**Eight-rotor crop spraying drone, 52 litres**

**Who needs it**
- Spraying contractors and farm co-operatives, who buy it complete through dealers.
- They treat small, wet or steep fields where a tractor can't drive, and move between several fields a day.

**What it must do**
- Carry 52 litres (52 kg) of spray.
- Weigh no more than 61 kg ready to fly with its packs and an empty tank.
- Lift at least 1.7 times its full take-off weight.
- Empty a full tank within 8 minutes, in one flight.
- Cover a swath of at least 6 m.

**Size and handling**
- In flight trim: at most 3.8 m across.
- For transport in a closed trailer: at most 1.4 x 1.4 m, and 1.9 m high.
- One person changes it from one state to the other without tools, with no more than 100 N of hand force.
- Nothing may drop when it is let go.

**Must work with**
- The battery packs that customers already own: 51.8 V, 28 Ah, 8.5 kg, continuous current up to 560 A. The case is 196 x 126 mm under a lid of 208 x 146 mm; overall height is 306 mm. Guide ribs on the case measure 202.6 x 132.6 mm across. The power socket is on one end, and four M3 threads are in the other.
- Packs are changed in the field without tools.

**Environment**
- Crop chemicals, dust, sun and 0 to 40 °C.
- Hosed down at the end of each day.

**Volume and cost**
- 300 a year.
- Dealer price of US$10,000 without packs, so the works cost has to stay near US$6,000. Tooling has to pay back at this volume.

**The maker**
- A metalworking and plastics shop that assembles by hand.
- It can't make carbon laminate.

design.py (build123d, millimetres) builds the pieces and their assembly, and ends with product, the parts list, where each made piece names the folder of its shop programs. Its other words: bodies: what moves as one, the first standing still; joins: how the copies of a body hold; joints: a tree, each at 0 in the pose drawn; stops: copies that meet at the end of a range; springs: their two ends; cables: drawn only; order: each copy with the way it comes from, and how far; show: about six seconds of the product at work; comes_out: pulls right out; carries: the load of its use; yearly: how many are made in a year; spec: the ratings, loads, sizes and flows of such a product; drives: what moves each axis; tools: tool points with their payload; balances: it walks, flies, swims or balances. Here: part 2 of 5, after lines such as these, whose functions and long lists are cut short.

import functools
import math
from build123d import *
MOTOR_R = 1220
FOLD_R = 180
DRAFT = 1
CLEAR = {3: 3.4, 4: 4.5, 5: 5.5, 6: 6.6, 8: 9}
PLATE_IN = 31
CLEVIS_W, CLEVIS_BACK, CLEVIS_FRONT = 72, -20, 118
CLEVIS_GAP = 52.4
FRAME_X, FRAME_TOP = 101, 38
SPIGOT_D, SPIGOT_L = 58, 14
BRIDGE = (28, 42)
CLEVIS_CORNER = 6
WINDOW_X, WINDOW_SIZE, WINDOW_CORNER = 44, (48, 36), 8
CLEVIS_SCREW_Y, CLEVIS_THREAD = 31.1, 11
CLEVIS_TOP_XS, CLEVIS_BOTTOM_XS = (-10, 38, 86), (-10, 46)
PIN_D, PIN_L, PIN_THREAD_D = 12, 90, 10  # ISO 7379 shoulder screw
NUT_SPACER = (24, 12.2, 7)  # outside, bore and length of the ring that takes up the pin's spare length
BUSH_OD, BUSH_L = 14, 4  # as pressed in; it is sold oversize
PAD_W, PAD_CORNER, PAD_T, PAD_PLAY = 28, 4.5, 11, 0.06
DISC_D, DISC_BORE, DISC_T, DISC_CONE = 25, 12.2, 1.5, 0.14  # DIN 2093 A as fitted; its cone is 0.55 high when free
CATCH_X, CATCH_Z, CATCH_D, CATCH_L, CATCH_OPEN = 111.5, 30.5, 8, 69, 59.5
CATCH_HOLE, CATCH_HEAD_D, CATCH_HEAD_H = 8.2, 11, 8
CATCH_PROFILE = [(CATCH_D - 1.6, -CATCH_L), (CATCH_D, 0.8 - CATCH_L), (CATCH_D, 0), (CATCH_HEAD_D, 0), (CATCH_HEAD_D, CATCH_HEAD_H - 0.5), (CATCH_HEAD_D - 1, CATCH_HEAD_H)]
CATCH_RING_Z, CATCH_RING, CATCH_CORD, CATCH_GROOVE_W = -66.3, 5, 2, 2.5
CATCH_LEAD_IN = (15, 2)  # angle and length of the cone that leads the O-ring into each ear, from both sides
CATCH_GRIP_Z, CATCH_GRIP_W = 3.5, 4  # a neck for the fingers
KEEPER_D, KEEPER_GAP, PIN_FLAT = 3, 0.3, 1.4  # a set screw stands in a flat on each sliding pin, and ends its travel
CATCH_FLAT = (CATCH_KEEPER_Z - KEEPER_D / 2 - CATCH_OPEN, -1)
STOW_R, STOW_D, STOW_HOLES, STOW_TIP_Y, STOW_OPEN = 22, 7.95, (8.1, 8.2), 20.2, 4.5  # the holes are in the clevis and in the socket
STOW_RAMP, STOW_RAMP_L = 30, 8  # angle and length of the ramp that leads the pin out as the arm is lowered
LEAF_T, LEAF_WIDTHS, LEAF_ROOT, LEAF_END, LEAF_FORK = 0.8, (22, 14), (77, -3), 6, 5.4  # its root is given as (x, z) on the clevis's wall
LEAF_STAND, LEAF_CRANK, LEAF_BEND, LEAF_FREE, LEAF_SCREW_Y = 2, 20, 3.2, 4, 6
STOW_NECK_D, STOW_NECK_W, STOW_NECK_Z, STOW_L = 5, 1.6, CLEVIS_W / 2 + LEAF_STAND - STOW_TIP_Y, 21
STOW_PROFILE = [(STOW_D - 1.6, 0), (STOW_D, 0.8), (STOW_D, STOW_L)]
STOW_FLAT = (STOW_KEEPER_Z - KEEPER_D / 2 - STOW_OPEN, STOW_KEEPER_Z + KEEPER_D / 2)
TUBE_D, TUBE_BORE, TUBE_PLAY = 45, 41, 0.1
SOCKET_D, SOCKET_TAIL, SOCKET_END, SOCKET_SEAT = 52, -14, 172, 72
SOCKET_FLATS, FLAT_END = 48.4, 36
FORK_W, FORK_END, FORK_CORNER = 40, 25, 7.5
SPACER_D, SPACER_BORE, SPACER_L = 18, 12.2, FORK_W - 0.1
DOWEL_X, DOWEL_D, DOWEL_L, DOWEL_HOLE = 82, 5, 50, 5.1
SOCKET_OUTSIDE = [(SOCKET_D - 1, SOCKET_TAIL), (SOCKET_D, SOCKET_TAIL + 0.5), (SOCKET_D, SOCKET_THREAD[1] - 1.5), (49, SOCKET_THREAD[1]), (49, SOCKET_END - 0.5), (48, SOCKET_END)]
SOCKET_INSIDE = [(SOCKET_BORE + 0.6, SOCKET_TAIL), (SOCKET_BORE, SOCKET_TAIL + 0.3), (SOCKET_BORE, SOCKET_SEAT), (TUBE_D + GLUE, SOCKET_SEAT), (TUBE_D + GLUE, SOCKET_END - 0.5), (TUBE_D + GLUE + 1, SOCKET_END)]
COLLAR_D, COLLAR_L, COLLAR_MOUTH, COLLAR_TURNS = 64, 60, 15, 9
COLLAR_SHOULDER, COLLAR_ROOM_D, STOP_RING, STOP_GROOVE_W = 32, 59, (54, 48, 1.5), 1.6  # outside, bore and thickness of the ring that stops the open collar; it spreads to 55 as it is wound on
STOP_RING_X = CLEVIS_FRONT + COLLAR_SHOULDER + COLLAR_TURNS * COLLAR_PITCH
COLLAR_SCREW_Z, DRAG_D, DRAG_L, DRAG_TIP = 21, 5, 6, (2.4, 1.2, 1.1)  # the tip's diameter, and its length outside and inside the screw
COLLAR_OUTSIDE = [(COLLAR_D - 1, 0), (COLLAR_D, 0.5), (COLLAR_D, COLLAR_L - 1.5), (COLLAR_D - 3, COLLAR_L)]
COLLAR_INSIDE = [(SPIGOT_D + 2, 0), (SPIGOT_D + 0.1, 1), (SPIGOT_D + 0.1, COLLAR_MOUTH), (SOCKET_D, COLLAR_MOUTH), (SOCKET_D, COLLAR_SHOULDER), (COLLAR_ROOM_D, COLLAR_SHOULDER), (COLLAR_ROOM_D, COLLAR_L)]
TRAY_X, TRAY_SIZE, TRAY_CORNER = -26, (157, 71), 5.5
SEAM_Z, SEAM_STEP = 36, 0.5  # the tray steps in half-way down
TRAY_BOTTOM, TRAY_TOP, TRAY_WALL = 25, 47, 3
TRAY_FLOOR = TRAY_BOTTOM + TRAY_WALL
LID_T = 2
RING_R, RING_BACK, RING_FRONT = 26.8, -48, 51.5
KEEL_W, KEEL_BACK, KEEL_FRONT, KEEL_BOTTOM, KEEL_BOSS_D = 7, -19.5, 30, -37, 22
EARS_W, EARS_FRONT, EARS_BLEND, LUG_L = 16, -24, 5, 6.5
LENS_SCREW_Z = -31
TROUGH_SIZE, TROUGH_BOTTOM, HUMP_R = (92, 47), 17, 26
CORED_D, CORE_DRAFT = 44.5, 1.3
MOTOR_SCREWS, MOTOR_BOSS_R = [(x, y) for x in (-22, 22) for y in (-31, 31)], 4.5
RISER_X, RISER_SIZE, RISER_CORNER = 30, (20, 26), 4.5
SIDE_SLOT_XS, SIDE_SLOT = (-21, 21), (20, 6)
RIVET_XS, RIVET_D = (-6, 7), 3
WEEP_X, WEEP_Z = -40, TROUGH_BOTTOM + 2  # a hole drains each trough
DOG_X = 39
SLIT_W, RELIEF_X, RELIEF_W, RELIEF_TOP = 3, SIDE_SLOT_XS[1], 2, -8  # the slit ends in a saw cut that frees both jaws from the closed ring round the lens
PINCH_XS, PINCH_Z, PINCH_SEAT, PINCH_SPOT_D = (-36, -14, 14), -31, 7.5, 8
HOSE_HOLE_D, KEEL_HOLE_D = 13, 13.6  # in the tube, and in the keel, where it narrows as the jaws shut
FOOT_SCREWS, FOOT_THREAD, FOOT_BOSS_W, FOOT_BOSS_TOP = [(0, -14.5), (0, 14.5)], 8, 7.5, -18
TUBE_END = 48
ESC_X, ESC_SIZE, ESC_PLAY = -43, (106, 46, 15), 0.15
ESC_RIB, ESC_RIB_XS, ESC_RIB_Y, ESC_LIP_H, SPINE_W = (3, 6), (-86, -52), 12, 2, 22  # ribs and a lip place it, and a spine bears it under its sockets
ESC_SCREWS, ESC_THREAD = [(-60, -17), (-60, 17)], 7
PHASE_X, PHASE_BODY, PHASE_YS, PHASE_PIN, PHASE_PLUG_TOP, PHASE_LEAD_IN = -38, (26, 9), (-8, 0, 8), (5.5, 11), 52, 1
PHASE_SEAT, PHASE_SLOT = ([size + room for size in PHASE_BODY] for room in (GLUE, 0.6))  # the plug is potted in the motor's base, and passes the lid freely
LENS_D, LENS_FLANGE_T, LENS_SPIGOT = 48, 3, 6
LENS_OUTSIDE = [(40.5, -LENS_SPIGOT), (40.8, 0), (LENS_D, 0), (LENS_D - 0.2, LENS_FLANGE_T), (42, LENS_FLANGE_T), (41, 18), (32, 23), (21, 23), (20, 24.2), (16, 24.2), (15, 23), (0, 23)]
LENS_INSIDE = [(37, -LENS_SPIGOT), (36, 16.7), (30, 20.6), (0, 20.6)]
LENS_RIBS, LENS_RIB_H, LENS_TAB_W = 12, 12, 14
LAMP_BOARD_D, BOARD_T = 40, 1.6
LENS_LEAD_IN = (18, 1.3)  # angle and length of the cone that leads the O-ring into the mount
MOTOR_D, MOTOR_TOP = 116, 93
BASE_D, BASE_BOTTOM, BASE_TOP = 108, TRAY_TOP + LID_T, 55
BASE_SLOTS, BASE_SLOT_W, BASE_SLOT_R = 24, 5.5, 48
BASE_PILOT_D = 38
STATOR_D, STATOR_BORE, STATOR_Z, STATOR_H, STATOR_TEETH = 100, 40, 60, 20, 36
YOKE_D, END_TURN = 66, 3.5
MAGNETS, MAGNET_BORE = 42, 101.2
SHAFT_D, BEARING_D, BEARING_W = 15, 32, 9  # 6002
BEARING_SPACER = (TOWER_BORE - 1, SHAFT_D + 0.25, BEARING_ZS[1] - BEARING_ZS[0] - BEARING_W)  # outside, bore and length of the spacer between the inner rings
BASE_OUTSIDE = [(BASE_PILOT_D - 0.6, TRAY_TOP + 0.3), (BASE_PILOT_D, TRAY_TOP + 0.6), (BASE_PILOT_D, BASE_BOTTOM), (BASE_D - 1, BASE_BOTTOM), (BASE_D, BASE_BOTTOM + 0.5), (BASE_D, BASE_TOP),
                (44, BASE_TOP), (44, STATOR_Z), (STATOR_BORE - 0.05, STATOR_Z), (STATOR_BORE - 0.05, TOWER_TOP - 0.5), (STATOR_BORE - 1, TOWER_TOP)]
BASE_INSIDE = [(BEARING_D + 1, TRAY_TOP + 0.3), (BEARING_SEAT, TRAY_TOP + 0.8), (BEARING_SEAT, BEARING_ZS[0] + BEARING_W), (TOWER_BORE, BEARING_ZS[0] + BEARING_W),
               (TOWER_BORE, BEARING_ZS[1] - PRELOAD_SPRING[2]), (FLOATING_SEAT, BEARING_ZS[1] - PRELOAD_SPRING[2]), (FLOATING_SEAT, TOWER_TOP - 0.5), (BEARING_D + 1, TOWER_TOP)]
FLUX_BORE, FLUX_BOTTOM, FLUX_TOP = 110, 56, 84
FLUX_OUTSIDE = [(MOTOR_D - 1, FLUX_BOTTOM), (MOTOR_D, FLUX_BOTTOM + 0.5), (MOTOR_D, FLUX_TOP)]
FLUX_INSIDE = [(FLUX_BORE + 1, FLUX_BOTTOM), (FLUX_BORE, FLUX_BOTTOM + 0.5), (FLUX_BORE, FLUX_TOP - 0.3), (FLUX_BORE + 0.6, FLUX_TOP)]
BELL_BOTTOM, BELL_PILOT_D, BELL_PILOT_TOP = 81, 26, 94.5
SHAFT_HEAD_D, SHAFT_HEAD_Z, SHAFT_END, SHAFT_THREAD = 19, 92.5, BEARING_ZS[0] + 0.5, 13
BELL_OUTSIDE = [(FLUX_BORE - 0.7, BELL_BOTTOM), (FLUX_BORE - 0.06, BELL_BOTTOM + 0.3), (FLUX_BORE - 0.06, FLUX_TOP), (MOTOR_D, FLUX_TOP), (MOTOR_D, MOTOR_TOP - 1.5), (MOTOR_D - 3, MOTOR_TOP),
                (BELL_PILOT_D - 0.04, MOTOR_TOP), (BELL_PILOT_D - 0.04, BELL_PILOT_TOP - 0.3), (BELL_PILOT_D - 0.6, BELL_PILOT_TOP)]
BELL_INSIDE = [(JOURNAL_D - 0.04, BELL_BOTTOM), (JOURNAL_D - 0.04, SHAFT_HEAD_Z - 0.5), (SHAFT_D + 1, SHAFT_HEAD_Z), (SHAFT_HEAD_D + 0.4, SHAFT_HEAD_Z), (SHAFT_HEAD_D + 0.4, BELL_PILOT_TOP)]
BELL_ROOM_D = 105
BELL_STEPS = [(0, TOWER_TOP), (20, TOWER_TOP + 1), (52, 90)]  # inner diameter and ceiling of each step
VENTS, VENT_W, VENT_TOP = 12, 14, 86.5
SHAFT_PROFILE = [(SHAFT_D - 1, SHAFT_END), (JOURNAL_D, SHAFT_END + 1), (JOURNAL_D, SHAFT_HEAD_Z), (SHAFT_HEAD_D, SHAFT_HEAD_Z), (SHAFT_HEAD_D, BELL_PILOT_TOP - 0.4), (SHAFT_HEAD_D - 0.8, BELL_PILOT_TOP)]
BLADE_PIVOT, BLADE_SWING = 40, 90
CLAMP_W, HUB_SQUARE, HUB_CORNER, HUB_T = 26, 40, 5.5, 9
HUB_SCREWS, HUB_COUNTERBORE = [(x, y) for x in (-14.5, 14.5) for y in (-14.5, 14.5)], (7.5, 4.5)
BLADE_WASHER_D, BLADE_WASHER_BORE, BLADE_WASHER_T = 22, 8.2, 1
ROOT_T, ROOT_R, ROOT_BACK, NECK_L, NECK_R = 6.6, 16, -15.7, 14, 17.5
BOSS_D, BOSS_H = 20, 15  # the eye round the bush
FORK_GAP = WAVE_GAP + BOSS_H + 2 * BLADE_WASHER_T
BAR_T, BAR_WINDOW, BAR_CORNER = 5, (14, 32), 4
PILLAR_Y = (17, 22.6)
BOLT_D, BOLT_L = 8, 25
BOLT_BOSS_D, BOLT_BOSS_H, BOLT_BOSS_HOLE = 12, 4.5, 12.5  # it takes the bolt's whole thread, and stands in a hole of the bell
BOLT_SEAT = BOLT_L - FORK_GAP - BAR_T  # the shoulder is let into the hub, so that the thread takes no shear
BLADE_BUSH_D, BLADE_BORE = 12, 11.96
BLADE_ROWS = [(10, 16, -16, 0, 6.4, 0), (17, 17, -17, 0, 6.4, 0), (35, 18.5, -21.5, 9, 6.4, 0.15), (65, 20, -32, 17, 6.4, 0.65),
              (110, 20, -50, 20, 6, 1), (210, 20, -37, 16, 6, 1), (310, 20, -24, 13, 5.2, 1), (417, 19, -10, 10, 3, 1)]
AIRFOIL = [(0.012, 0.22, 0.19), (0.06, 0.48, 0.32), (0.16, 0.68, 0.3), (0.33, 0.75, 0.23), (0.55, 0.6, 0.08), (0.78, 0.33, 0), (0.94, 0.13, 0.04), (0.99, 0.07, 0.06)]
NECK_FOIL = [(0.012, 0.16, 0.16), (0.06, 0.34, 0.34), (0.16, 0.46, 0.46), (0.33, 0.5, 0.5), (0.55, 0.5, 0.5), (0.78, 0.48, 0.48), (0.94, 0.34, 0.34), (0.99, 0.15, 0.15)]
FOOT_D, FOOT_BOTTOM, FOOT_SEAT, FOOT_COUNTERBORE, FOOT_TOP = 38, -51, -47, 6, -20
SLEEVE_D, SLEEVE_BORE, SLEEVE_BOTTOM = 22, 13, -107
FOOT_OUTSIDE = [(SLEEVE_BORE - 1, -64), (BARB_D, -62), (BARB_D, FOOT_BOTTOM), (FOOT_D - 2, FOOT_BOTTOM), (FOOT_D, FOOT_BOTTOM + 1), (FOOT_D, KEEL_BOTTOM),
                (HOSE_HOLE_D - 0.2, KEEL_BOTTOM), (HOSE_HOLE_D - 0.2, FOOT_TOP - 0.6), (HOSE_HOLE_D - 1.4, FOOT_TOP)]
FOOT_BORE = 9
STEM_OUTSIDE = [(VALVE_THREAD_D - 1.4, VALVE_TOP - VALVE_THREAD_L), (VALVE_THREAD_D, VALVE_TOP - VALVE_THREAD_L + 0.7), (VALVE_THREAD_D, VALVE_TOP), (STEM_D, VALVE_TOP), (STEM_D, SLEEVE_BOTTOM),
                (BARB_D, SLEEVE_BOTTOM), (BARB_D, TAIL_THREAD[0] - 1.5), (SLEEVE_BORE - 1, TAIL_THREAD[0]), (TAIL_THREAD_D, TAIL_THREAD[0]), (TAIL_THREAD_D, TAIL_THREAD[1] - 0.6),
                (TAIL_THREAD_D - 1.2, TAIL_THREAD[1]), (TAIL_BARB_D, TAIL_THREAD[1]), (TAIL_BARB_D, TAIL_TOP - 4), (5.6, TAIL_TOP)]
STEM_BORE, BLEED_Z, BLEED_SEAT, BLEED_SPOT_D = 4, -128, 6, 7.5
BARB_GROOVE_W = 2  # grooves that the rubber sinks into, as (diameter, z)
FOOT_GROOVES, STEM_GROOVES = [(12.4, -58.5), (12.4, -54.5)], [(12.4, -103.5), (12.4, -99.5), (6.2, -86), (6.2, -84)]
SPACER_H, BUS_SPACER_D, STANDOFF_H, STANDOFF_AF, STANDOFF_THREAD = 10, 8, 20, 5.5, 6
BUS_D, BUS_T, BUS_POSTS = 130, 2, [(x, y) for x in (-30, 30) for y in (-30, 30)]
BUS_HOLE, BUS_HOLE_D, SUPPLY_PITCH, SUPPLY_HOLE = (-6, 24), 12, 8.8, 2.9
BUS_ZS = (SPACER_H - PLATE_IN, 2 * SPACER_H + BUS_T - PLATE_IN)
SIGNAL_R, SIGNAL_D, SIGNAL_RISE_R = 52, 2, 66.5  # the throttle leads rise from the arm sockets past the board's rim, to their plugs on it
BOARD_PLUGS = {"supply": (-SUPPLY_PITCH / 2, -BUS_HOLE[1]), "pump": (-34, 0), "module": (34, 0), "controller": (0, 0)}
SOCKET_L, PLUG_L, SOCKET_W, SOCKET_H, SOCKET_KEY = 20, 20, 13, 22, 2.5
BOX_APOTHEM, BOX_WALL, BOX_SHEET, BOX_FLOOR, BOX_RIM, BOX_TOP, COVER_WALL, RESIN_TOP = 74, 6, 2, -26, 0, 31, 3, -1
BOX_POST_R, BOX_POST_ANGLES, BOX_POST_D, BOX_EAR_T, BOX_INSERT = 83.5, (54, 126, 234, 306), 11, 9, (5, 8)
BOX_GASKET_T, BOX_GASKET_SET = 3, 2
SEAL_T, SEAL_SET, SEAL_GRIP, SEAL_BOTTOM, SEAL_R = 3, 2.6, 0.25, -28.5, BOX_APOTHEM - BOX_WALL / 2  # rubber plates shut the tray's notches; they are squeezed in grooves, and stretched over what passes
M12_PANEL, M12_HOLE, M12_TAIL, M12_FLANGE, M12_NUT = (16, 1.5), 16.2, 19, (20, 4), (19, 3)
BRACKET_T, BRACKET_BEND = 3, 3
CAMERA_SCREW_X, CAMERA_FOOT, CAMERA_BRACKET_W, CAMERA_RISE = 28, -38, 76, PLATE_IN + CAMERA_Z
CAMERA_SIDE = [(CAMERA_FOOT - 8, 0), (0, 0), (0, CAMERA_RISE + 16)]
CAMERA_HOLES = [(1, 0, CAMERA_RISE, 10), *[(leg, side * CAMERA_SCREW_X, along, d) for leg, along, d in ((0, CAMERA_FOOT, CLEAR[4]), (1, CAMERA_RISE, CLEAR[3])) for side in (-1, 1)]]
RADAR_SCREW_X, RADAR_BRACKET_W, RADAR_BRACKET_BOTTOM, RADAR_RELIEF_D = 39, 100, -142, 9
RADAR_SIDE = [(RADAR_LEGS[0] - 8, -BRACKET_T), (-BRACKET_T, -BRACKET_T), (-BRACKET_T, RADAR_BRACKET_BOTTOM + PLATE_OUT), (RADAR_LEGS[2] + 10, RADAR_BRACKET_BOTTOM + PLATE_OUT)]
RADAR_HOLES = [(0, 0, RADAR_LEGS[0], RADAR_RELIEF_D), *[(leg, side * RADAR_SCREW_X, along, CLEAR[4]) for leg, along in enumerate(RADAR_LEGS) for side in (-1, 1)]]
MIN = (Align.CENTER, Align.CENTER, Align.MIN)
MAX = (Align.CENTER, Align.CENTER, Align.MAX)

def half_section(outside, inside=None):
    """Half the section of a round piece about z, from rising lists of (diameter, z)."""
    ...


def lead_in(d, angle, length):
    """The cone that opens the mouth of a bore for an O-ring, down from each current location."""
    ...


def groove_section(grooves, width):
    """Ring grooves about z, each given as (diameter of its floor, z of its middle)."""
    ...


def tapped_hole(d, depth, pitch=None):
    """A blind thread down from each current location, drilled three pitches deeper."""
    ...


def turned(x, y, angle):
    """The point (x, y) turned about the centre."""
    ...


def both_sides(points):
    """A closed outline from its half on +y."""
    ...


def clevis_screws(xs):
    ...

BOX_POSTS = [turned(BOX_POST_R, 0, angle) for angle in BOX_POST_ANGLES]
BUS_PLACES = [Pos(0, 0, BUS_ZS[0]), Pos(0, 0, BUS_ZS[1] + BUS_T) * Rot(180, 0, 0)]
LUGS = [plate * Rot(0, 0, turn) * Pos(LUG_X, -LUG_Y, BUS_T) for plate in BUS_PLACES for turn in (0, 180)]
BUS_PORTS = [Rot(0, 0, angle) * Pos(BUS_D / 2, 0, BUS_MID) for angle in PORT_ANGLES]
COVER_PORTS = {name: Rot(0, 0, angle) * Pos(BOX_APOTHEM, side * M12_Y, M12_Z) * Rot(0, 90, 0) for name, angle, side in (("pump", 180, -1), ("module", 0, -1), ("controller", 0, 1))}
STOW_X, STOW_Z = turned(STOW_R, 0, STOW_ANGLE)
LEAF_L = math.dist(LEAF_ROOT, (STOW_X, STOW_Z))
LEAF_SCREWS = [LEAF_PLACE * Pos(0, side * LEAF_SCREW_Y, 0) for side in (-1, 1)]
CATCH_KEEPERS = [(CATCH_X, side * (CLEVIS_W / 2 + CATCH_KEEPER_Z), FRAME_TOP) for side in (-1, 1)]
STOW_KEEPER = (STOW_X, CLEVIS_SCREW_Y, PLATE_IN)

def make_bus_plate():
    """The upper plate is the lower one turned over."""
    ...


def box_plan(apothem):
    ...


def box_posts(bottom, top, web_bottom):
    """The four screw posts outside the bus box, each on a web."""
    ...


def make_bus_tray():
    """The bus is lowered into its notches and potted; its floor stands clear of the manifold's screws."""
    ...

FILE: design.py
def make_bus_potting():
    """Resin, poured to just under the tray's rim; it covers the plates, the lugs with the ends of their leads' sheaths, and the backs of the sockets."""
    with BuildPart() as resin:
        extrude(Pos(0, 0, BOX_FLOOR) * box_plan(SEAL_R - SEAL_T / 2), RESIN_TOP - BOX_FLOOR)
        add(make_bus_tray(), mode=Mode.SUBTRACT)
        for places, piece in ((BUS_PLACES, make_bus_plate()), (BUS_PORTS, make_bus_socket()), (LUGS, lug_room())):
            with Locations(*places):
                add(piece, mode=Mode.SUBTRACT)
        with Locations(*BUS_POSTS):
            Hole(BUS_SPACER_D / 2)
        with Locations(*[port * Pos(SIGNAL_RISE_R - BUS_D / 2, 0, 0) for port in BUS_PORTS]):
            Cylinder(SIGNAL_D / 2 + 0.1, SOCKET_H, align=MIN, mode=Mode.SUBTRACT)
        for k, z in enumerate(BUS_ZS):
            with Locations(BOARD_PLUGS["supply"]), Locations((k * SUPPLY_PITCH, 0, z)):
                Cylinder(SUPPLY_HOLE / 2 + 0.1, BOX_RIM - z, align=MIN, mode=Mode.SUBTRACT)
    return resin.part


def make_bus_gasket():
    with BuildPart() as gasket:
        extrude(box_plan(BOX_APOTHEM) - box_plan(BOX_APOTHEM - BOX_WALL), BOX_GASKET_T)
    return gasket.part


def make_bus_cover():
    """It shuts the distribution board in. The pigtails of its three sockets are plugged on the board before it goes on, and it stays shut from then on."""
    foot = BOX_RIM + BOX_GASKET_SET
    with BuildPart() as cover:
        extrude(Pos(0, 0, foot) * box_plan(BOX_APOTHEM), BOX_TOP - foot)
        fillet(cover.edges().group_by(Axis.Z)[-1], 2)
        for wall, bottom in ((BOX_WALL, foot), (COVER_WALL, foot + BOX_SHEET)):
            extrude(Pos(0, 0, bottom) * box_plan(BOX_APOTHEM - wall), BOX_TOP - BOX_SHEET - bottom, mode=Mode.SUBTRACT)
        add(box_posts(BOX_RIM, BOX_RIM + BOX_EAR_T, foot))
        with Locations(*BOX_POSTS):
            Hole(CLEAR[4] / 2)
        with Locations(*COVER_PORTS.values()):
            Hole(M12_HOLE / 2, COVER_WALL)
    return cover.part


def bracket(side, width, holes):
    """A strip that starts level and is folded square at each corner of its side."""
    corners = [Vector(corner) for corner in side]
    legs = [(b - a).normalized() for a, b in zip(corners, corners[1:])]
    normals = [Vector(-leg.Y, leg.X) * BRACKET_T for leg in legs]
    upper = [corners[0] + normals[0], *[corner + a + b for corner, a, b in zip(corners[1:], normals, normals[1:])], corners[-1] + normals[-1]]
    with BuildPart() as strip:
        with BuildSketch(Plane.YZ) as section:
            Polygon(*[(p.X, p.Y) for p in corners + upper[::-1]], align=None)
            for under, over, come, go in zip(corners[1:], upper[1:], legs, legs[1:]):
                for corner, radius in zip((over, under) if come.cross(go).Z > 0 else (under, over), (BRACKET_BEND, BRACKET_BEND + BRACKET_T)):
                    fillet(section.vertices().sort_by_distance(corner)[0], radius)
        extrude(amount=width / 2, both=True)
        for leg, x, along, d in holes:
            with Locations(Pos(x, along, corners[leg].Y) if leg % 2 == 0 else Pos(x, corners[leg].X, along) * Rot(90, 0, 0)):
                Hole(d / 2, 2 * BRACKET_T)
    return strip.part


def make_camera_bracket():
    """An angle on the lower plate; its origin lies under the camera's back."""
    return bracket(CAMERA_SIDE, CAMERA_BRACKET_W, CAMERA_HOLES)


def make_radar_bracket():
    """A Z under the left cradle; its origin lies on the plate's underside, over the obstacle radar's back."""
    return bracket(RADAR_SIDE, RADAR_BRACKET_W, RADAR_HOLES)


# ---- Fold hinge


def clevis_section():
    with BuildSketch(Plane.YZ) as section:
        with Locations((0, -PLATE_IN)):
            Rectangle(CLEVIS_W, PLATE_IN + FRAME_TOP, align=(Align.CENTER, Align.MIN))
        with Locations((0, FRAME_TOP / 2)):
            SlotCenterToCenter(FRAME_TOP, CLEVIS_GAP, rotation=90, mode=Mode.SUBTRACT)
    return section.sketch


def clevis_floor():
    """The floor is open for the socket's tail, and lets water drain."""
    with BuildSketch() as openings:
        for start, end in ((CLEVIS_BACK - 10, BRIDGE[0]), (BRIDGE[1], FRAME_X)):
            with Locations(((start + end) / 2, 0)):
                RectangleRounded(end - start, CLEVIS_GAP, CLEVIS_CORNER)
    return openings.sketch


def make_hinge_clevis():
    with BuildPart() as clevis:
        extrude(Pos(CLEVIS_BACK, 0, 0) * clevis_section(), CLEVIS_FRONT - CLEVIS_BACK, dir=(1, 0, 0))
        with BuildSketch(Plane.YZ.offset(CLEVIS_FRONT)):  # the half-round spigot that the collar closes over
            Circle(SPIGOT_D / 2)
            Circle(CLEVIS_GAP / 2, mode=Mode.SUBTRACT)
            Rectangle(CLEVIS_W, CLEVIS_W, align=(Align.CENTER, Align.MIN), mode=Mode.SUBTRACT)
        extrude(amount=SPIGOT_L)
        with Locations((FRAME_X, 0, PLATE_IN)):
            Box(2 * CLEVIS_FRONT, 2 * CLEVIS_W, FRAME_TOP, align=(Align.MAX, Align.CENTER, Align.MIN), mode=Mode.SUBTRACT)
        extrude(clevis_floor(), -PLATE_IN, mode=Mode.SUBTRACT)
        with BuildSketch(Plane.XZ):
            with Locations((WINDOW_X, 0)):
                RectangleRounded(*WINDOW_SIZE, WINDOW_CORNER)
            RectangleRounded(PAD_W, PAD_W, PAD_CORNER)
            with Locations((CATCH_X, CATCH_Z)):
                Circle(CATCH_HOLE / 2)
        extrude(amount=CLEVIS_W, both=True, mode=Mode.SUBTRACT)
        with Locations(*[Pos(CATCH_X, side * y, CATCH_Z) * Rot(side * turn, 0, 0) for side in (-1, 1) for y, turn in ((CLEVIS_W / 2, -90), (CLEVIS_GAP / 2, 90))]):
            lead_in(CATCH_HOLE, *CATCH_LEAD_IN)
        with Locations(*[Pos(x, y, PLATE_IN) for x, y in clevis_screws(CLEVIS_TOP_XS)], *[Pos(x, y, -PLATE_IN) * Rot(180, 0, 0) for x, y in clevis_screws(CLEVIS_BOTTOM_XS)]):
            tapped_hole(5, CLEVIS_THREAD)
        with Locations(Pos(STOW_X, 0, STOW_Z) * Rot(-90, 0, 0)):
            Cylinder(STOW_HOLES[0] / 2, CLEVIS_W, align=MIN, mode=Mode.SUBTRACT)
        with Locations(*LEAF_SCREWS):
            Hole(2, CLEVIS_W / 4)
        for places, depth in ((CATCH_KEEPERS, FRAME_TOP - CATCH_Z), ([STOW_KEEPER], PLATE_IN - STOW_Z)):
            with Locations(*places):
                Hole(KEEPER_D / 2, depth)
    return clevis.part


def stow_ramp():
    """The room that a flat cutter sweeps as it climbs out of the stow hole, along the pin's way round the fold pin: its foot's two ends, and the room."""
    start = Vector(0, STOW_TIP_Y - 0.2, STOW_R)
    across, along = turned(0, STOW_R, math.degrees(STOW_RAMP_L / STOW_R))
    end = Vector(across, start.Y + STOW_RAMP_L * math.tan(math.radians(STOW_RAMP)), along)
    foot = Plane(start, x_dir=(across, 0, along - STOW_R), z_dir=(0, 1, 0))
    with BuildPart() as room:
        with BuildSketch(foot):
            Circle(STOW_HOLES[1] / 2)
        extrude(amount=(end - start).length, dir=end - start)
        with BuildSketch(Plane(start, x_dir=foot.y_dir, z_dir=foot.x_dir)):
            Rectangle(STOW_HOLES[1], STOW_RAMP_L, align=(Align.CENTER, Align.MIN))
        extrude(amount=(end - start).length, dir=end - start)
    return start, end, room.part


def make_arm_socket():
    """Along z from the fold pin; -x is up when the arm is spread."""
    with BuildPart() as socket:
        revolve(half_section(SOCKET_OUTSIDE, SOCKET_INSIDE), Axis.Z)
        with BuildSketch(Plane.YZ):
            with Locations((0, FORK_END)):  # the fork lets the leads bend round the pin
                RectangleRounded(FORK_W, 60, FORK_CORNER, align=(Align.CENTER, Align.MAX))
            with Locations(*[(side * (SOCKET_FLATS / 2 + 10), FLAT_END) for side in (-1, 1)]):
                RectangleRounded(20, 60, FORK_CORNER, align=(Align.CENTER, Align.MAX))
            with Locations((0, DOWEL_X)):
                Circle(DOWEL_HOLE / 2)
        extrude(amount=SOCKET_D, both=True, mode=Mode.SUBTRACT)
        Cylinder(BUSH_OD / 2, 2 * SOCKET_D, rotation=(90, 0, 0), mode=Mode.SUBTRACT)
        with Locations(Pos(0, 0, STOW_R) * Rot(-90, 0, 0)):
            Cylinder(STOW_HOLES[1] / 2, SOCKET_D, align=MIN, mode=Mode.SUBTRACT)
        add(stow_ramp()[2], mode=Mode.SUBTRACT)
        revolve(groove_section([(STOP_RING[1], STOP_RING_X + STOP_GROOVE_W / 2)], STOP_GROOVE_W), Axis.Z, mode=Mode.SUBTRACT)
    return socket.part


def make_lock_collar():
    """A nylon-tipped screw drags on the socket's thread, so that it can't shake loose."""
    with BuildPart() as collar:
        revolve(half_section(COLLAR_OUTSIDE, COLLAR_INSIDE), Axis.Z)
        with Locations(Pos(0, 0, COLLAR_SCREW_Z) * Rot(0, 90, 0)):
            Cylinder(DRAG_D / 2, COLLAR_D, align=MIN, mode=Mode.SUBTRACT)
    return collar.part


def make_friction_pad():
    """Keyed in the clevis's wall, it carries the pin and rubs on the socket's flat."""
    with BuildPart() as pad:
        with BuildSketch():
            RectangleRounded(PAD_W - PAD_PLAY, PAD_W - PAD_PLAY, PAD_CORNER)
        extrude(amount=PAD_T)
        Hole(PIN_D / 2)
    return pad.part


def make_hinge_spacer():
    """It takes the springs' force from one ear of the socket to the other."""
    return make_ring(SPACER_D, SPACER_BORE, SPACER_L)


def make_nut_spacer():
    """It spreads the nut's force on the friction pad, and the pin's shoulder ends inside it."""
    return make_ring(*NUT_SPACER)


def make_hinge_bush():
    with BuildPart() as bush:
        revolve(half_section([(BUSH_OD - 0.6, 0), (BUSH_OD, 0.5), (BUSH_OD, BUSH_L)]), Axis.Z)
        Hole(PIN_D / 2 + 0.02)
    return bush.part


def make_catch_pin():
    """Its O-ring holds it in the far ear when shut, and in the near ear when open, where its keeper stops it."""
    with BuildPart() as pin:
        revolve(half_section(CATCH_PROFILE), Axis.Z)
        revolve(groove_section([(CATCH_RING, CATCH_RING_Z)], CATCH_GROOVE_W), Axis.Z, mode=Mode.SUBTRACT)
        revolve(groove_section([(CATCH_D, CATCH_GRIP_Z)], CATCH_GRIP_W), Axis.Z, mode=Mode.SUBTRACT)
        with Locations((0, CATCH_D / 2 - PIN_FLAT, CATCH_FLAT[0])):
            Box(CATCH_D, CATCH_D, CATCH_FLAT[1] - CATCH_FLAT[0], align=(Align.CENTER, Align.MIN, Align.MIN), mode=Mode.SUBTRACT)
    return pin.part


def make_stow_pin():
    """Origin in its tip. The rising socket's round side pushes it back, and it drops into the socket's ear when the arm is folded; the ear's ramp lifts it out again."""
    with BuildPart() as pin:
        revolve(half_section(STOW_PROFILE), Axis.Z)
        revolve(groove_section([(STOW_NECK_D, STOW_NECK_Z + STOW_NECK_W / 2)], STOW_NECK_W), Axis.Z, mode=Mode.SUBTRACT)
        with Locations((0, STOW_D / 2 - PIN_FLAT, STOW_FLAT[0])):
            Box(STOW_D, STOW_D, STOW_FLAT[1] - STOW_FLAT[0], align=(Align.CENTER, Align.MIN, Align.MIN), mode=Mode.SUBTRACT)
    return pin.part


def leaf_plan(longer=0):
    """The stow spring from above; its flat blank is longer by what the crank takes up."""
    (root, tip), fork = LEAF_WIDTHS, LEAF_L + longer
    with BuildSketch() as plan:
        Polygon(*both_sides([(-LEAF_END, root / 2), (3 * LEAF_END + longer, root / 2), (fork + LEAF_END, tip / 2)]), align=None)
        fillet([*plan.vertices().group_by(Axis.X)[0], *plan.vertices().group_by(Axis.X)[-1]], 2)
        with Locations((fork + LEAF_END, 0)):
            SlotCenterToCenter(2 * LEAF_END + 1, LEAF_FORK, mode=Mode.SUBTRACT)
        with GridLocations(0, 2 * LEAF_SCREW_Y, 1, 2):
            Circle(CLEAR[4] / 2, mode=Mode.SUBTRACT)
    return plan.sketch


def leaf_crank():
    """The radius of the crank's middle line, and the length of its slope."""
    radius, angle = LEAF_BEND + LEAF_T / 2, math.radians(LEAF_CRANK)
    return radius, (LEAF_STAND - 2 * radius * (1 - math.cos(angle))) / math.sin(angle)


def make_stow_spring():
    """A cranked leaf whose fork lies in the stow pin's neck and presses with 6 N."""
    radius, slope = leaf_crank()
    with BuildPart() as leaf:
        with BuildLine(Plane.XZ) as path:
            Line((-LEAF_END, LEAF_T / 2), (LEAF_END, LEAF_T / 2))
            rise = CenterArc((LEAF_END, LEAF_T / 2 + radius), radius, -90, LEAF_CRANK)
            ramp = Line(rise @ 1, rise @ 1 + (rise % 1) * slope)
            level = JernArc(ramp @ 1, ramp % 1, radius, -LEAF_CRANK)
            Line(level @ 1, (LEAF_L + LEAF_END, LEAF_STAND + LEAF_T / 2))
        with BuildSketch(Plane.YZ.offset(-LEAF_END)):
            Rectangle(LEAF_WIDTHS[0] + 2, LEAF_T, align=(Align.CENTER, Align.MIN))
        sweep(path=path.line)
        extrude(leaf_plan(), 2 * LEAF_STAND, both=True, mode=Mode.INTERSECT)
    return leaf.part


def make_disc_spring():
    with BuildPart() as disc:
        with BuildSketch(Plane.XZ):
            Polygon((DISC_D / 2, 0), (DISC_D / 2, DISC_T), (DISC_BORE / 2, DISC_T + DISC_CONE), (DISC_BORE / 2, DISC_CONE), align=None)
        revolve(axis=Axis.Z)
    return disc.part


def make_arm_tube():
    """Roll-wrapped carbon, ground, cut and drilled by its supplier; along x from the rotor's axis."""
    root = FOLD_R - MOTOR_R
    with BuildPart() as tube:
        with BuildSketch(Plane.YZ.offset(root + SOCKET_SEAT)):
            Circle((TUBE_D - TUBE_PLAY) / 2)
            Circle(TUBE_BORE / 2, mode=Mode.SUBTRACT)
        extrude(amount=TUBE_END - root - SOCKET_SEAT)
        chamfer(tube.edges().filter_by(GeomType.CIRCLE).group_by(SortBy.RADIUS)[-1], 0.5)
        with Locations((root + DOWEL_X, 0, 0)):
            Hole(DOWEL_HOLE / 2)
        Cylinder(HOSE_HOLE_D / 2, TUBE_D, align=MAX, mode=Mode.SUBTRACT)
        with BuildSketch(), Locations((RISER_X + RISER_SIZE[0] / 2, 0)):  # open to the end, so that the drive slides on and off with its leads
            RectangleRounded(2 * RISER_SIZE[0], RISER_SIZE[1], RISER_CORNER)
        extrude(amount=TUBE_D, mode=Mode.SUBTRACT)
        with Locations(Pos(DOG_X, 0, 0) * Rot(90, 0, 0)):
            Cylinder(2.1, TUBE_D, align=MIN, mode=Mode.SUBTRACT)
    return tube.part


# ---- Motor mount and lamp


def mount_cores():
    """The two tapered cores of the clamp bore, which meet in its middle."""
    half = (RING_FRONT - RING_BACK) / 2
    waist = CORED_D / 2 - half * math.tan(math.radians(CORE_DRAFT))
    return [Solid.make_cone(CORED_D / 2, waist, half, Plane((x, 0, 0), z_dir=(way, 0, 0))) for x, way in ((RING_BACK, 1), (RING_FRONT, -1))]


@functools.cache
def mount_pocket():
    """The controller's tray, with a trough on each side of the bore that keeps the walls even."""
    front, wall = ESC_X + ESC_SIZE[0] / 2 + ESC_PLAY, TRAY_WALL + SEAM_STEP
    with BuildPart() as troughs:
        with BuildSketch(Plane.XY.offset(TRAY_FLOOR)), Locations(((RING_FRONT + RING_BACK) / 2, 0)):
            RectangleRounded(*TROUGH_SIZE, 2)
        extrude(amount=TROUGH_BOTTOM - TRAY_FLOOR, taper=3 * DRAFT)
        Cylinder(HUMP_R, 200, rotation=(0, 90, 0), mode=Mode.SUBTRACT)
        fillet(troughs.edges().group_by(Axis.Z)[0], 0.6)
        with BuildSketch(Plane.XY.offset(TRAY_FLOOR)), Locations((front + ESC_RIB[0], 0)):
            Rectangle(ESC_SIZE[0], SPINE_W, align=(Align.MAX, Align.CENTER))
        extrude(amount=TROUGH_BOTTOM - TRAY_FLOOR, taper=-5 * DRAFT, mode=Mode.SUBTRACT)
    with BuildPart() as pocket:
        with BuildSketch(Plane.XY.offset(TRAY_TOP)), Locations((TRAY_X, 0)):
            RectangleRounded(TRAY_SIZE[0] - 2 * wall, TRAY_SIZE[1] - 2 * wall, 3)
        extrude(amount=TRAY_FLOOR - TRAY_TOP, taper=2.2 * DRAFT)
        with Locations(*[(x, y, TRAY_FLOOR) for x, y in MOTOR_SCREWS]):
            Cone(MOTOR_BOSS_R + 0.8, MOTOR_BOSS_R, TRAY_TOP - TRAY_FLOOR, align=MIN, mode=Mode.SUBTRACT)
        with BuildSketch(Plane.XY.offset(TRAY_FLOOR)):
            with Locations(*[(x, 0) for x in ESC_RIB_XS]):
                Rectangle(ESC_RIB[0], TRAY_SIZE[1])
            with Locations((TRAY_X - TRAY_SIZE[0] / 2, 0)), GridLocations(0, 2 * ESC_RIB_Y, 1, 2):
                Rectangle(20, ESC_RIB[0], align=(Align.MIN, Align.CENTER))
            with Locations((ESC_X, 0)):
                Rectangle(ESC_SIZE[0] + 2 * ESC_PLAY, ESC_SIZE[1] + 2 * ESC_PLAY, mode=Mode.SUBTRACT)
        extrude(amount=ESC_RIB[1], taper=5 * DRAFT, mode=Mode.SUBTRACT)
        fillet(pocket.edges().group_by(Axis.Z)[0], 0.6)
        with BuildSketch(Plane.XY.offset(TRAY_FLOOR)), Locations((front, 0)):
            Rectangle(ESC_RIB[0], SPINE_W, align=(Align.MIN, Align.CENTER))
        extrude(amount=ESC_LIP_H, taper=5 * DRAFT, mode=Mode.SUBTRACT)
        add(troughs.part)
    return pocket.part

def mount_ears():
    """Two pairs of pinch ears, blended into the ring; the front pair is the keel."""
    with BuildPart() as ears:
        with BuildSketch(Plane.YZ.offset(RING_BACK)) as section:
            Circle(RING_R)
            with Locations((0, -TUBE_D / 2)):
                Trapezoid(EARS_W, -KEEL_BOTTOM - TUBE_D / 2, 90 - 1.3 * DRAFT, rotation=180, align=(Align.CENTER, Align.MIN))
            fillet([v for v in section.vertices() if KEEL_BOTTOM + 1 < v.Y < -TUBE_D / 2], EARS_BLEND)
        extrude(amount=RING_FRONT - RING_BACK, dir=(1, 0, 0))
        with BuildSketch(Plane.XY.offset(-TUBE_D / 2)):
            for start, end in ((RING_BACK - 1, EARS_FRONT), (KEEL_BACK, RELIEF_X)):
                with Locations(((start + end) / 2, 0)):
                    Rectangle(end - start, 2 * RING_R)
        extrude(amount=-RING_R, taper=1.3 * DRAFT, mode=Mode.INTERSECT)
    return ears.part


@functools.cache
def mount_casting():
    lean = math.radians(DRAFT)
    flank = [(RING_R * math.cos(lean), -RING_R * math.sin(lean)), (RING_R / math.cos(lean) + TRAY_BOTTOM * math.tan(lean), TRAY_BOTTOM)]
    with BuildPart() as casting:
        for step, bottom in ((0, SEAM_Z), (SEAM_STEP, TRAY_BOTTOM)):
            with BuildSketch(Plane.XY.offset(TRAY_TOP)), Locations((TRAY_X, 0)):
                RectangleRounded(TRAY_SIZE[0] - 2 * step, TRAY_SIZE[1] - 2 * step, TRAY_CORNER - step)
            extrude(amount=bottom - TRAY_TOP, taper=DRAFT)
        with BuildSketch(Plane.YZ.offset(RING_BACK)):
            with BuildLine():
                Polyline(*flank, *[(-y, z) for y, z in flank[::-1]])
                ThreePointArc(flank[0], (0, -RING_R), (-flank[0][0], flank[0][1]))
            make_face()
        extrude(amount=RING_FRONT - RING_BACK, dir=(1, 0, 0))
        add(mount_ears())
        with BuildSketch(Plane.XY.offset(-TUBE_D / 2)):  # the keel's nose and the lens's lug
            for start, end, width in ((RELIEF_X - 2, KEEL_FRONT, KEEL_W), (RING_FRONT - LUG_L, RING_FRONT + 1, EARS_W)):
                with Locations(((start + end) / 2, 0)):
                    Rectangle(end - start, width)
        extrude(amount=KEEL_BOTTOM + TUBE_D / 2, taper=1.3 * DRAFT)
        with BuildSketch(Plane.XY.offset(FOOT_BOSS_TOP)):  # a rib across the keel takes the nozzle's screws
            SlotCenterToCenter(math.dist(*FOOT_SCREWS), FOOT_BOSS_W, rotation=90)
        extrude(amount=KEEL_BOTTOM - FOOT_BOSS_TOP, taper=1.3 * DRAFT)
        with Locations((0, 0, KEEL_BOTTOM)):
            Cone(KEEL_BOSS_D / 2, KEEL_BOSS_D / 2 + 0.35, -KEEL_BOTTOM - TUBE_D / 2, align=MIN)
            Cone(KEEL_HOLE_D / 2 + 0.45, KEEL_HOLE_D / 2, 20, align=MIN, mode=Mode.SUBTRACT)
        with BuildSketch(Plane.XY.offset(KEEL_BOTTOM)), Locations((RELIEF_X + RELIEF_W / 2, 0)):
            SlotOverall(RING_FRONT - RING_BACK, SLIT_W, align=(Align.MAX, Align.CENTER))
        extrude(amount=20, taper=1.3 * DRAFT, mode=Mode.SUBTRACT)
        for end, side in ((Pos(RING_BACK, 0, TRAY_BOTTOM) * Rot(0, -DRAFT, 0), Align.MAX), (Pos(RING_FRONT, 0, 0), Align.MIN)):
            with Locations(end):
                Box(5, TRAY_SIZE[1], 70, align=(side, Align.CENTER, Align.MAX), mode=Mode.SUBTRACT)
        add(mount_cores(), mode=Mode.SUBTRACT)
        add(mount_pocket(), mode=Mode.SUBTRACT)
    return casting.part


def make_motor_mount():
    with BuildPart() as mount:
        add(mount_casting())
        Cylinder(TUBE_D / 2, 2 * RING_FRONT + 2, rotation=(0, 90, 0), mode=Mode.SUBTRACT)
        with Locations(Pos(RING_FRONT, 0, 0) * Rot(0, 90, 0)):
            lead_in(TUBE_D, *LENS_LEAD_IN)
        with Locations(*[(x, y, TRAY_TOP) for x, y in MOTOR_SCREWS]):
            Cylinder(CLEAR[4] / 2, TRAY_TOP - TRAY_BOTTOM, align=MAX, mode=Mode.SUBTRACT)
        with Locations(*[(x, y, TRAY_FLOOR) for x, y in ESC_SCREWS]):
            Cylinder(CLEAR[3] / 2, TRAY_WALL, align=MAX, mode=Mode.SUBTRACT)
        with Locations((RELIEF_X, 0, RELIEF_TOP)):
            Box(RELIEF_W, TRAY_SIZE[1], -KEEL_BOTTOM, align=MAX, mode=Mode.SUBTRACT)
        with BuildSketch(), Locations((RISER_X, 0)):
            RectangleRounded(*RISER_SIZE, RISER_CORNER)
        extrude(amount=TRAY_TOP, mode=Mode.SUBTRACT)
        with BuildSketch(Plane.XZ):
            with Locations(*[(x, 0) for x in SIDE_SLOT_XS]):
                SlotOverall(*SIDE_SLOT, rotation=90)
            with Locations(*[(x, 0) for x in RIVET_XS]):
                Circle(RIVET_D / 2)
        extrude(amount=2 * RING_R, both=True, mode=Mode.SUBTRACT)
        with Locations(*[Pos(WEEP_X, side * (TROUGH_SIZE[1] / 2 - 2), WEEP_Z) * Rot(-90 * side, 0, 0) for side in (-1, 1)]):
            Cylinder(RIVET_D / 2, RING_R / 2, align=MIN, mode=Mode.SUBTRACT)
        with Locations(Pos(DOG_X, 0, 0) * Rot(90, 0, 0)):
            Cylinder(2, 2 * RING_R, align=MIN, mode=Mode.SUBTRACT)
        with Locations(*[Pos(x, -PINCH_SEAT, PINCH_Z) * Rot(90, 0, 0) for x in PINCH_XS]):
            Cylinder(PINCH_SPOT_D / 2, EARS_BLEND, align=MIN, mode=Mode.SUBTRACT)
            Cylinder(CLEAR[4] / 2, PINCH_SEAT, align=MAX, mode=Mode.SUBTRACT)
            Cylinder(2, EARS_W + 1, align=MAX, mode=Mode.SUBTRACT)
        with Locations(*[Pos(x, y, KEEL_BOTTOM) * Rot(180, 0, 0) for x, y in FOOT_SCREWS]):
            tapped_hole(3, FOOT_THREAD)
        with Locations(Pos(RING_FRONT, 0, LENS_SCREW_Z) * Rot(0, 90, 0)):
            Cylinder(1.5, LUG_L + 1, align=MAX, mode=Mode.SUBTRACT)
    return mount.part


def make_mount_lid():
    with BuildPart() as lid:
        with BuildSketch():
            with Locations((TRAY_X, 0)):
                RectangleRounded(*TRAY_SIZE, TRAY_CORNER)
            Circle(BASE_PILOT_D / 2 + 0.15, mode=Mode.SUBTRACT)
            with Locations(*MOTOR_SCREWS):
                Circle(CLEAR[4] / 2, mode=Mode.SUBTRACT)
            with Locations((PHASE_X, 0)):
                SlotOverall(*PHASE_SLOT, rotation=90, mode=Mode.SUBTRACT)
        extrude(amount=LID_T)
    return lid.part


def make_speed_controller():
    """Its metal base is screwed down on heat-sink paste. Three funnelled sockets in its top take the motor's phase plug."""
    with BuildPart() as controller:
        Box(*ESC_SIZE, align=MIN)
        chamfer(controller.edges().filter_by(Axis.Z), 2)
        chamfer(controller.edges().group_by(Axis.Z)[0], 0.6)
        with Locations(*[(PHASE_X - ESC_X, y, ESC_SIZE[2]) for y in PHASE_YS]):
            CounterSinkHole(PHASE_PIN[0] / 2, PHASE_PIN[0] / 2 + PHASE_LEAD_IN, PHASE_PIN[1] + 1, 90)
        with Locations(*[Pos(x - ESC_X, y, 0) * Rot(180, 0, 0) for x, y in ESC_SCREWS]):
            tapped_hole(3, ESC_THREAD)
    return controller.part


def make_phase_plug():
    """It is potted in the motor's base, and a bead of sealant under the base shuts the lid's slot round it; setting the motor down plugs it in. The rubber lets the pins float by 0.5 mm."""
    seat = TRAY_FLOOR + ESC_SIZE[2]
    with BuildPart() as plug:
        with BuildSketch(Plane.XY.offset(seat)), Locations((PHASE_X, 0)):
            SlotOverall(*PHASE_BODY, rotation=90)
        extrude(amount=PHASE_PLUG_TOP - seat)
        with Locations(*[(PHASE_X, y, seat) for y in PHASE_YS]):
            Cylinder(PHASE_PIN[0] / 2, PHASE_PIN[1], align=MAX)
        chamfer(plug.edges().group_by(Axis.Z)[0], PHASE_LEAD_IN)
    return plug.part


def make_lamp_lens():
    """z points out along the arm, x down."""
    with BuildPart() as lens:
        revolve(half_section(LENS_OUTSIDE, LENS_INSIDE), Axis.Z)
        fillet([edge for edge in lens.edges().filter_by(GeomType.CIRCLE) if (round(2 * edge.radius), round(edge.arc_center.Z, 1)) in LENS_INSIDE[1:]], 2)
        with BuildSketch(Plane.XY.offset(LENS_FLANGE_T)), PolarLocations(LENS_D / 2 - 2.4, LENS_RIBS, 15):
            Rectangle(4, 3)
        extrude(amount=LENS_RIB_H, taper=2 * DRAFT)
        with BuildSketch(), Locations((LENS_D / 2 - 4, 0)):
            RectangleRounded(-KEEL_BOTTOM - LENS_D / 2 + 4, LENS_TAB_W, 2, align=(Align.MIN, Align.CENTER))
        extrude(amount=LENS_FLANGE_T, taper=DRAFT)
        with Locations((-LENS_SCREW_Z, 0, 0)):
            Hole(CLEAR[3] / 2)
    return lens.part


def make_lamp_board():
    with BuildPart() as board:
        Cylinder(LAMP_BOARD_D / 2, BOARD_T, align=MIN)
    return board.part


def make_o_ring(bore, cord):
    with BuildPart() as ring:
        Torus((bore + cord) / 2, cord / 2)
    return ring.part


# ---- Motor


def make_motor_base():
    with BuildPart() as base:
        revolve(half_section(BASE_OUTSIDE, BASE_INSIDE), Axis.Z)
        with BuildSketch(Plane.XY.offset(BASE_BOTTOM)):
            with PolarLocations(BASE_SLOT_R + 5, BASE_SLOTS, 180 / BASE_SLOTS):  # cooling air comes in here
                SlotCenterToCenter(10, BASE_SLOT_W)
            with Locations((PHASE_X, 0)):
                SlotOverall(*PHASE_SEAT, rotation=90)
            with Locations(*MOTOR_SCREWS):
                Circle(2)
        extrude(amount=BASE_TOP - BASE_BOTTOM, mode=Mode.SUBTRACT)
    return base.part


def stator_teeth():
    with BuildSketch(Plane.XY.offset(STATOR_Z)) as teeth:
        with PolarLocations(YOKE_D / 2 - 1, STATOR_TEETH):
            Polygon(*both_sides([(0, 1.5), (16, 1.5), (16.4, 3.4), ((STATOR_D - YOKE_D) / 2 + 0.9, 3.4)]), align=None)
    return teeth.sketch


def make_stator():
    with BuildPart() as stator:
        with BuildSketch(Plane.XY.offset(STATOR_Z)):
            Circle(YOKE_D / 2)
            Circle(STATOR_BORE / 2, mode=Mode.SUBTRACT)
            with PolarLocations(25.5, 12):
                Circle(3, mode=Mode.SUBTRACT)
        extrude(amount=STATOR_H)
        chamfer([edge for edge in stator.edges().filter_by(GeomType.CIRCLE) if abs(2 * edge.radius - STATOR_BORE) < 0.01], 0.4)
        extrude(stator_teeth(), STATOR_H, dir=(0, 0, 1))
    return stator.part


def make_winding():
    with BuildPart() as winding:
        with BuildSketch(Plane.XY.offset(STATOR_Z - END_TURN)):
            Circle(47.5)
            Circle(YOKE_D / 2, mode=Mode.SUBTRACT)
            with PolarLocations(42, STATOR_TEETH, 180 / STATOR_TEETH):
                Rectangle(14, 0.8, mode=Mode.SUBTRACT)
        extrude(amount=STATOR_H + 2 * END_TURN)
        extrude(stator_teeth(), STATOR_H, dir=(0, 0, 1), mode=Mode.SUBTRACT)
    return winding.part


def make_magnet_ring():
    with BuildPart() as ring:
        with BuildSketch(Plane.XY.offset(STATOR_Z)):
            Circle(FLUX_BORE / 2 - 0.05)
            Circle(MAGNET_BORE / 2, mode=Mode.SUBTRACT)
            with PolarLocations(MAGNET_BORE / 2, MAGNETS):
                Rectangle(7, 1.6, mode=Mode.SUBTRACT)
        extrude(amount=STATOR_H)
    return ring.part


def make_flux_ring():
    with BuildPart() as ring:
        revolve(half_section(FLUX_OUTSIDE, FLUX_INSIDE), Axis.Z)
    return ring.part


def make_motor_bell():
    with BuildPart() as bell:
        revolve(half_section(BELL_OUTSIDE, BELL_INSIDE), Axis.Z)
        for inner, ceiling in BELL_STEPS:
            with BuildSketch(Plane.XY.offset(BELL_BOTTOM)):
                Circle(BELL_ROOM_D / 2)
                if inner:
                    Circle(inner / 2, mode=Mode.SUBTRACT)
            extrude(amount=ceiling - BELL_BOTTOM, mode=Mode.SUBTRACT)
        with BuildSketch(Plane.XY.offset(BELL_BOTTOM)), PolarLocations(FLUX_BORE / 2, VENTS):
            Rectangle(12, VENT_W)
        extrude(amount=VENT_TOP - BELL_BOTTOM, mode=Mode.SUBTRACT)
        with Locations(*[(x, y, MOTOR_TOP) for x, y in HUB_SCREWS]):
            Hole(2, MOTOR_TOP - BELL_BOTTOM)
        with Locations((0, 0, MOTOR_TOP)), GridLocations(0, 2 * BLADE_PIVOT, 1, 2):
            Hole(BOLT_BOSS_HOLE / 2, MOTOR_TOP - BELL_BOTTOM)
    return bell.part


def make_motor_shaft():
    with BuildPart() as shaft:
        revolve(half_section(SHAFT_PROFILE), Axis.Z)
        with Locations(Pos(0, 0, SHAFT_END) * Rot(180, 0, 0)):
            tapped_hole(6, SHAFT_THREAD)
    return shaft.part


def make_ring(outside, bore, height):
    with BuildPart() as ring:
        Cylinder(outside / 2, height, align=MIN)
        Hole(bore / 2)
    return ring.part


def make_bearing_spacer():
    """The retainer's screw clamps the inner rings on it, and not through the balls."""
    return make_ring(*BEARING_SPACER)


def make_bearing_inner():
    with BuildPart() as ring:
        add(make_ring(20.4, SHAFT_D, BEARING_W))
        chamfer(ring.edges().filter_by(GeomType.CIRCLE).group_by(SortBy.RADIUS)[0], 0.3)
    return ring.part


def make_bearing_outer():
    with BuildPart() as ring:
        Cylinder(BEARING_D / 2, BEARING_W, align=MIN)
        chamfer(ring.edges().filter_by(GeomType.CIRCLE), 0.3)
        Hole(10.25)
        with Locations((0, 0, 0), (0, 0, BEARING_W)):  # the seals lie back from the faces
            Cylinder(13.8, 0.6, mode=Mode.SUBTRACT)
    return ring.part


# ---- Propeller


def make_propeller_hub():
    with BuildPart() as hub:
        with BuildSketch() as plan:
            RectangleRounded(HUB_SQUARE, HUB_SQUARE, HUB_CORNER)
            with GridLocations(HUB_SQUARE + 8, 0, 2, 1):  # a scallop between each pair of ears
                Circle(7.5, mode=Mode.SUBTRACT)
            SlotCenterToCenter(2 * BLADE_PIVOT, CLAMP_W - 4, rotation=90)
            fillet([v for v in plan.vertices() if abs(abs(v.Y) - HUB_SQUARE / 2) < 0.01 and abs(v.X) < CLAMP_W / 2], 3.2)
        extrude(amount=HUB_T)
        with GridLocations(0, 2 * BLADE_PIVOT, 1, 2):
            Cylinder(BOLT_BOSS_D / 2, BOLT_BOSS_H, align=MAX)
        chamfer(hub.edges().group_by(Axis.Z)[0], 0.4)
        Hole(BELL_PILOT_D / 2)
        with Locations(*[(x, y, HUB_T) for x, y in HUB_SCREWS]):
            CounterBoreHole(CLEAR[4] / 2, HUB_COUNTERBORE[0] / 2, HUB_COUNTERBORE[1])
        with Locations((0, 0, HUB_T)), GridLocations(0, 2 * BLADE_PIVOT, 1, 2):
            CounterBoreHole(3, BOLT_D / 2, BOLT_SEAT)
    return hub.part


def make_propeller_bar():
    """It ties the two bolts together, and the wave washers press it up against their heads. Its pillars stop the blades."""
    with BuildPart() as bar:
        with BuildSketch(Plane.XY.offset(FORK_GAP)):
            SlotCenterToCenter(2 * BLADE_PIVOT, CLAMP_W, rotation=90)
            RectangleRounded(*BAR_WINDOW, BAR_CORNER, mode=Mode.SUBTRACT)
            with GridLocations(0, 2 * BLADE_PIVOT, 1, 2):
                Circle(BOLT_D / 2, mode=Mode.SUBTRACT)
        extrude(amount=BAR_T)
        with GridLocations(0, sum(PILLAR_Y), 1, 2):
            Box(CLAMP_W, PILLAR_Y[1] - PILLAR_Y[0], FORK_GAP, align=MIN)
    return bar.part


def blade_curves(row, hand):
    """The upper and the lower curve of a section, each from the leading to the trailing edge."""
    span, lead, trail, pitch, thick, blend = row
    foil = [[a + (b - a) * blend for a, b in zip(neck, wing)] for neck, wing in zip(NECK_FOIL, AIRFOIL)]
    rise = math.tan(math.radians(pitch))

    def point(share, height):
        y = lead + (trail - lead) * share
        return Vector(span, hand * y, y * rise + height * thick)

    sides = ([point(share, over) for share, over, _ in foil], [point(share, -under) for share, _, under in foil])
    steps = [math.acos(1 - 2 * share) for share in (0, *(f[0] for f in foil), 1)]
    return [Edge.make_spline([point(0, 0), *side, point(1, 0)], parameters=steps) for side in sides]


def blade_root():
    with BuildPart() as root:
        with BuildSketch():
            with BuildLine():
                Polyline((0, ROOT_R), (NECK_L, NECK_R), (NECK_L, -NECK_R), (0, -ROOT_R))
                ThreePointArc((0, -ROOT_R), (-ROOT_R, 0), (0, ROOT_R))
            make_face()
            split(bisect_by=Plane.YZ.offset(ROOT_BACK))  # a flat where the gate is cut off
        extrude(amount=ROOT_T / 2, taper=DRAFT)
        Cone(BOSS_D / 2, BOSS_D / 2 - BOSS_H / 2 * math.tan(math.radians(DRAFT)), BOSS_H / 2, align=MIN)
        fillet(root.faces().filter_by(Plane.XY).sort_by(Axis.Z)[1].inner_wires().edges(), 0.5)
        mirror(about=Plane.XY)
    return root.part


def make_blade(hand=1):
    """hand is 1 for a rotor that turns anticlockwise seen from above."""
    with BuildPart() as blade:  # every other rotor is mirrored, or the craft would spin
        loft([Face(Wire(blade_curves(row, hand))) for row in BLADE_ROWS], ruled=True)
        add(blade_root())
        Hole(BLADE_BORE / 2)
    return blade.part


def make_blade_ccw():
    return make_blade(1)


def make_blade_cw():
    return make_blade(-1)


def make_blade_washer():
    return make_ring(BLADE_WASHER_D, BLADE_WASHER_BORE, BLADE_WASHER_T)


def make_blade_bush():
    with BuildPart() as bush:
        Cylinder(BLADE_BUSH_D / 2, BOSS_H)
        chamfer(bush.edges().filter_by(GeomType.CIRCLE), 0.4)
        Hole(BOLT_D / 2 + 0.02)
    return bush.part


# ---- Nozzle stem


def make_nozzle_foot():
    """Its pilot lines the hose's way through the mount and the tube."""
    with BuildPart() as foot:
        revolve(half_section(FOOT_OUTSIDE), Axis.Z)
        revolve(groove_section(FOOT_GROOVES, BARB_GROOVE_W), Axis.Z, mode=Mode.SUBTRACT)
        with Locations((0, 0, KEEL_BOTTOM)):
            Hole(FOOT_BORE / 2)
        with Locations(*[Pos(x, y, FOOT_BOTTOM) * Rot(180, 0, 0) for x, y in FOOT_SCREWS]):
            CounterBoreHole(CLEAR[3] / 2, FOOT_COUNTERBORE / 2, FOOT_SEAT - FOOT_BOTTOM)
    return foot.part


def make_nozzle_sleeve():
    """The rubber joint that lets the stem give way."""
    return make_ring(SLEEVE_D, SLEEVE_BORE, FOOT_BOTTOM - SLEEVE_BOTTOM)


def make_nozzle_stem():
    with BuildPart() as stem:
        revolve(half_section(STEM_OUTSIDE), Axis.Z)
        revolve(groove_section(STEM_GROOVES, BARB_GROOVE_W), Axis.Z, mode=Mode.SUBTRACT)
        with Locations((0, 0, BLEED_Z)):
            Hole(STEM_BORE / 2)
        with Locations(Pos(BLEED_SEAT, 0, BLEED_Z) * Rot(0, 90, 0)):
            Cylinder(BLEED_SPOT_D / 2, 2, align=MIN, mode=Mode.SUBTRACT)
            Cylinder(1.5, BLEED_SEAT, align=MAX, mode=Mode.SUBTRACT)
    return stem.part
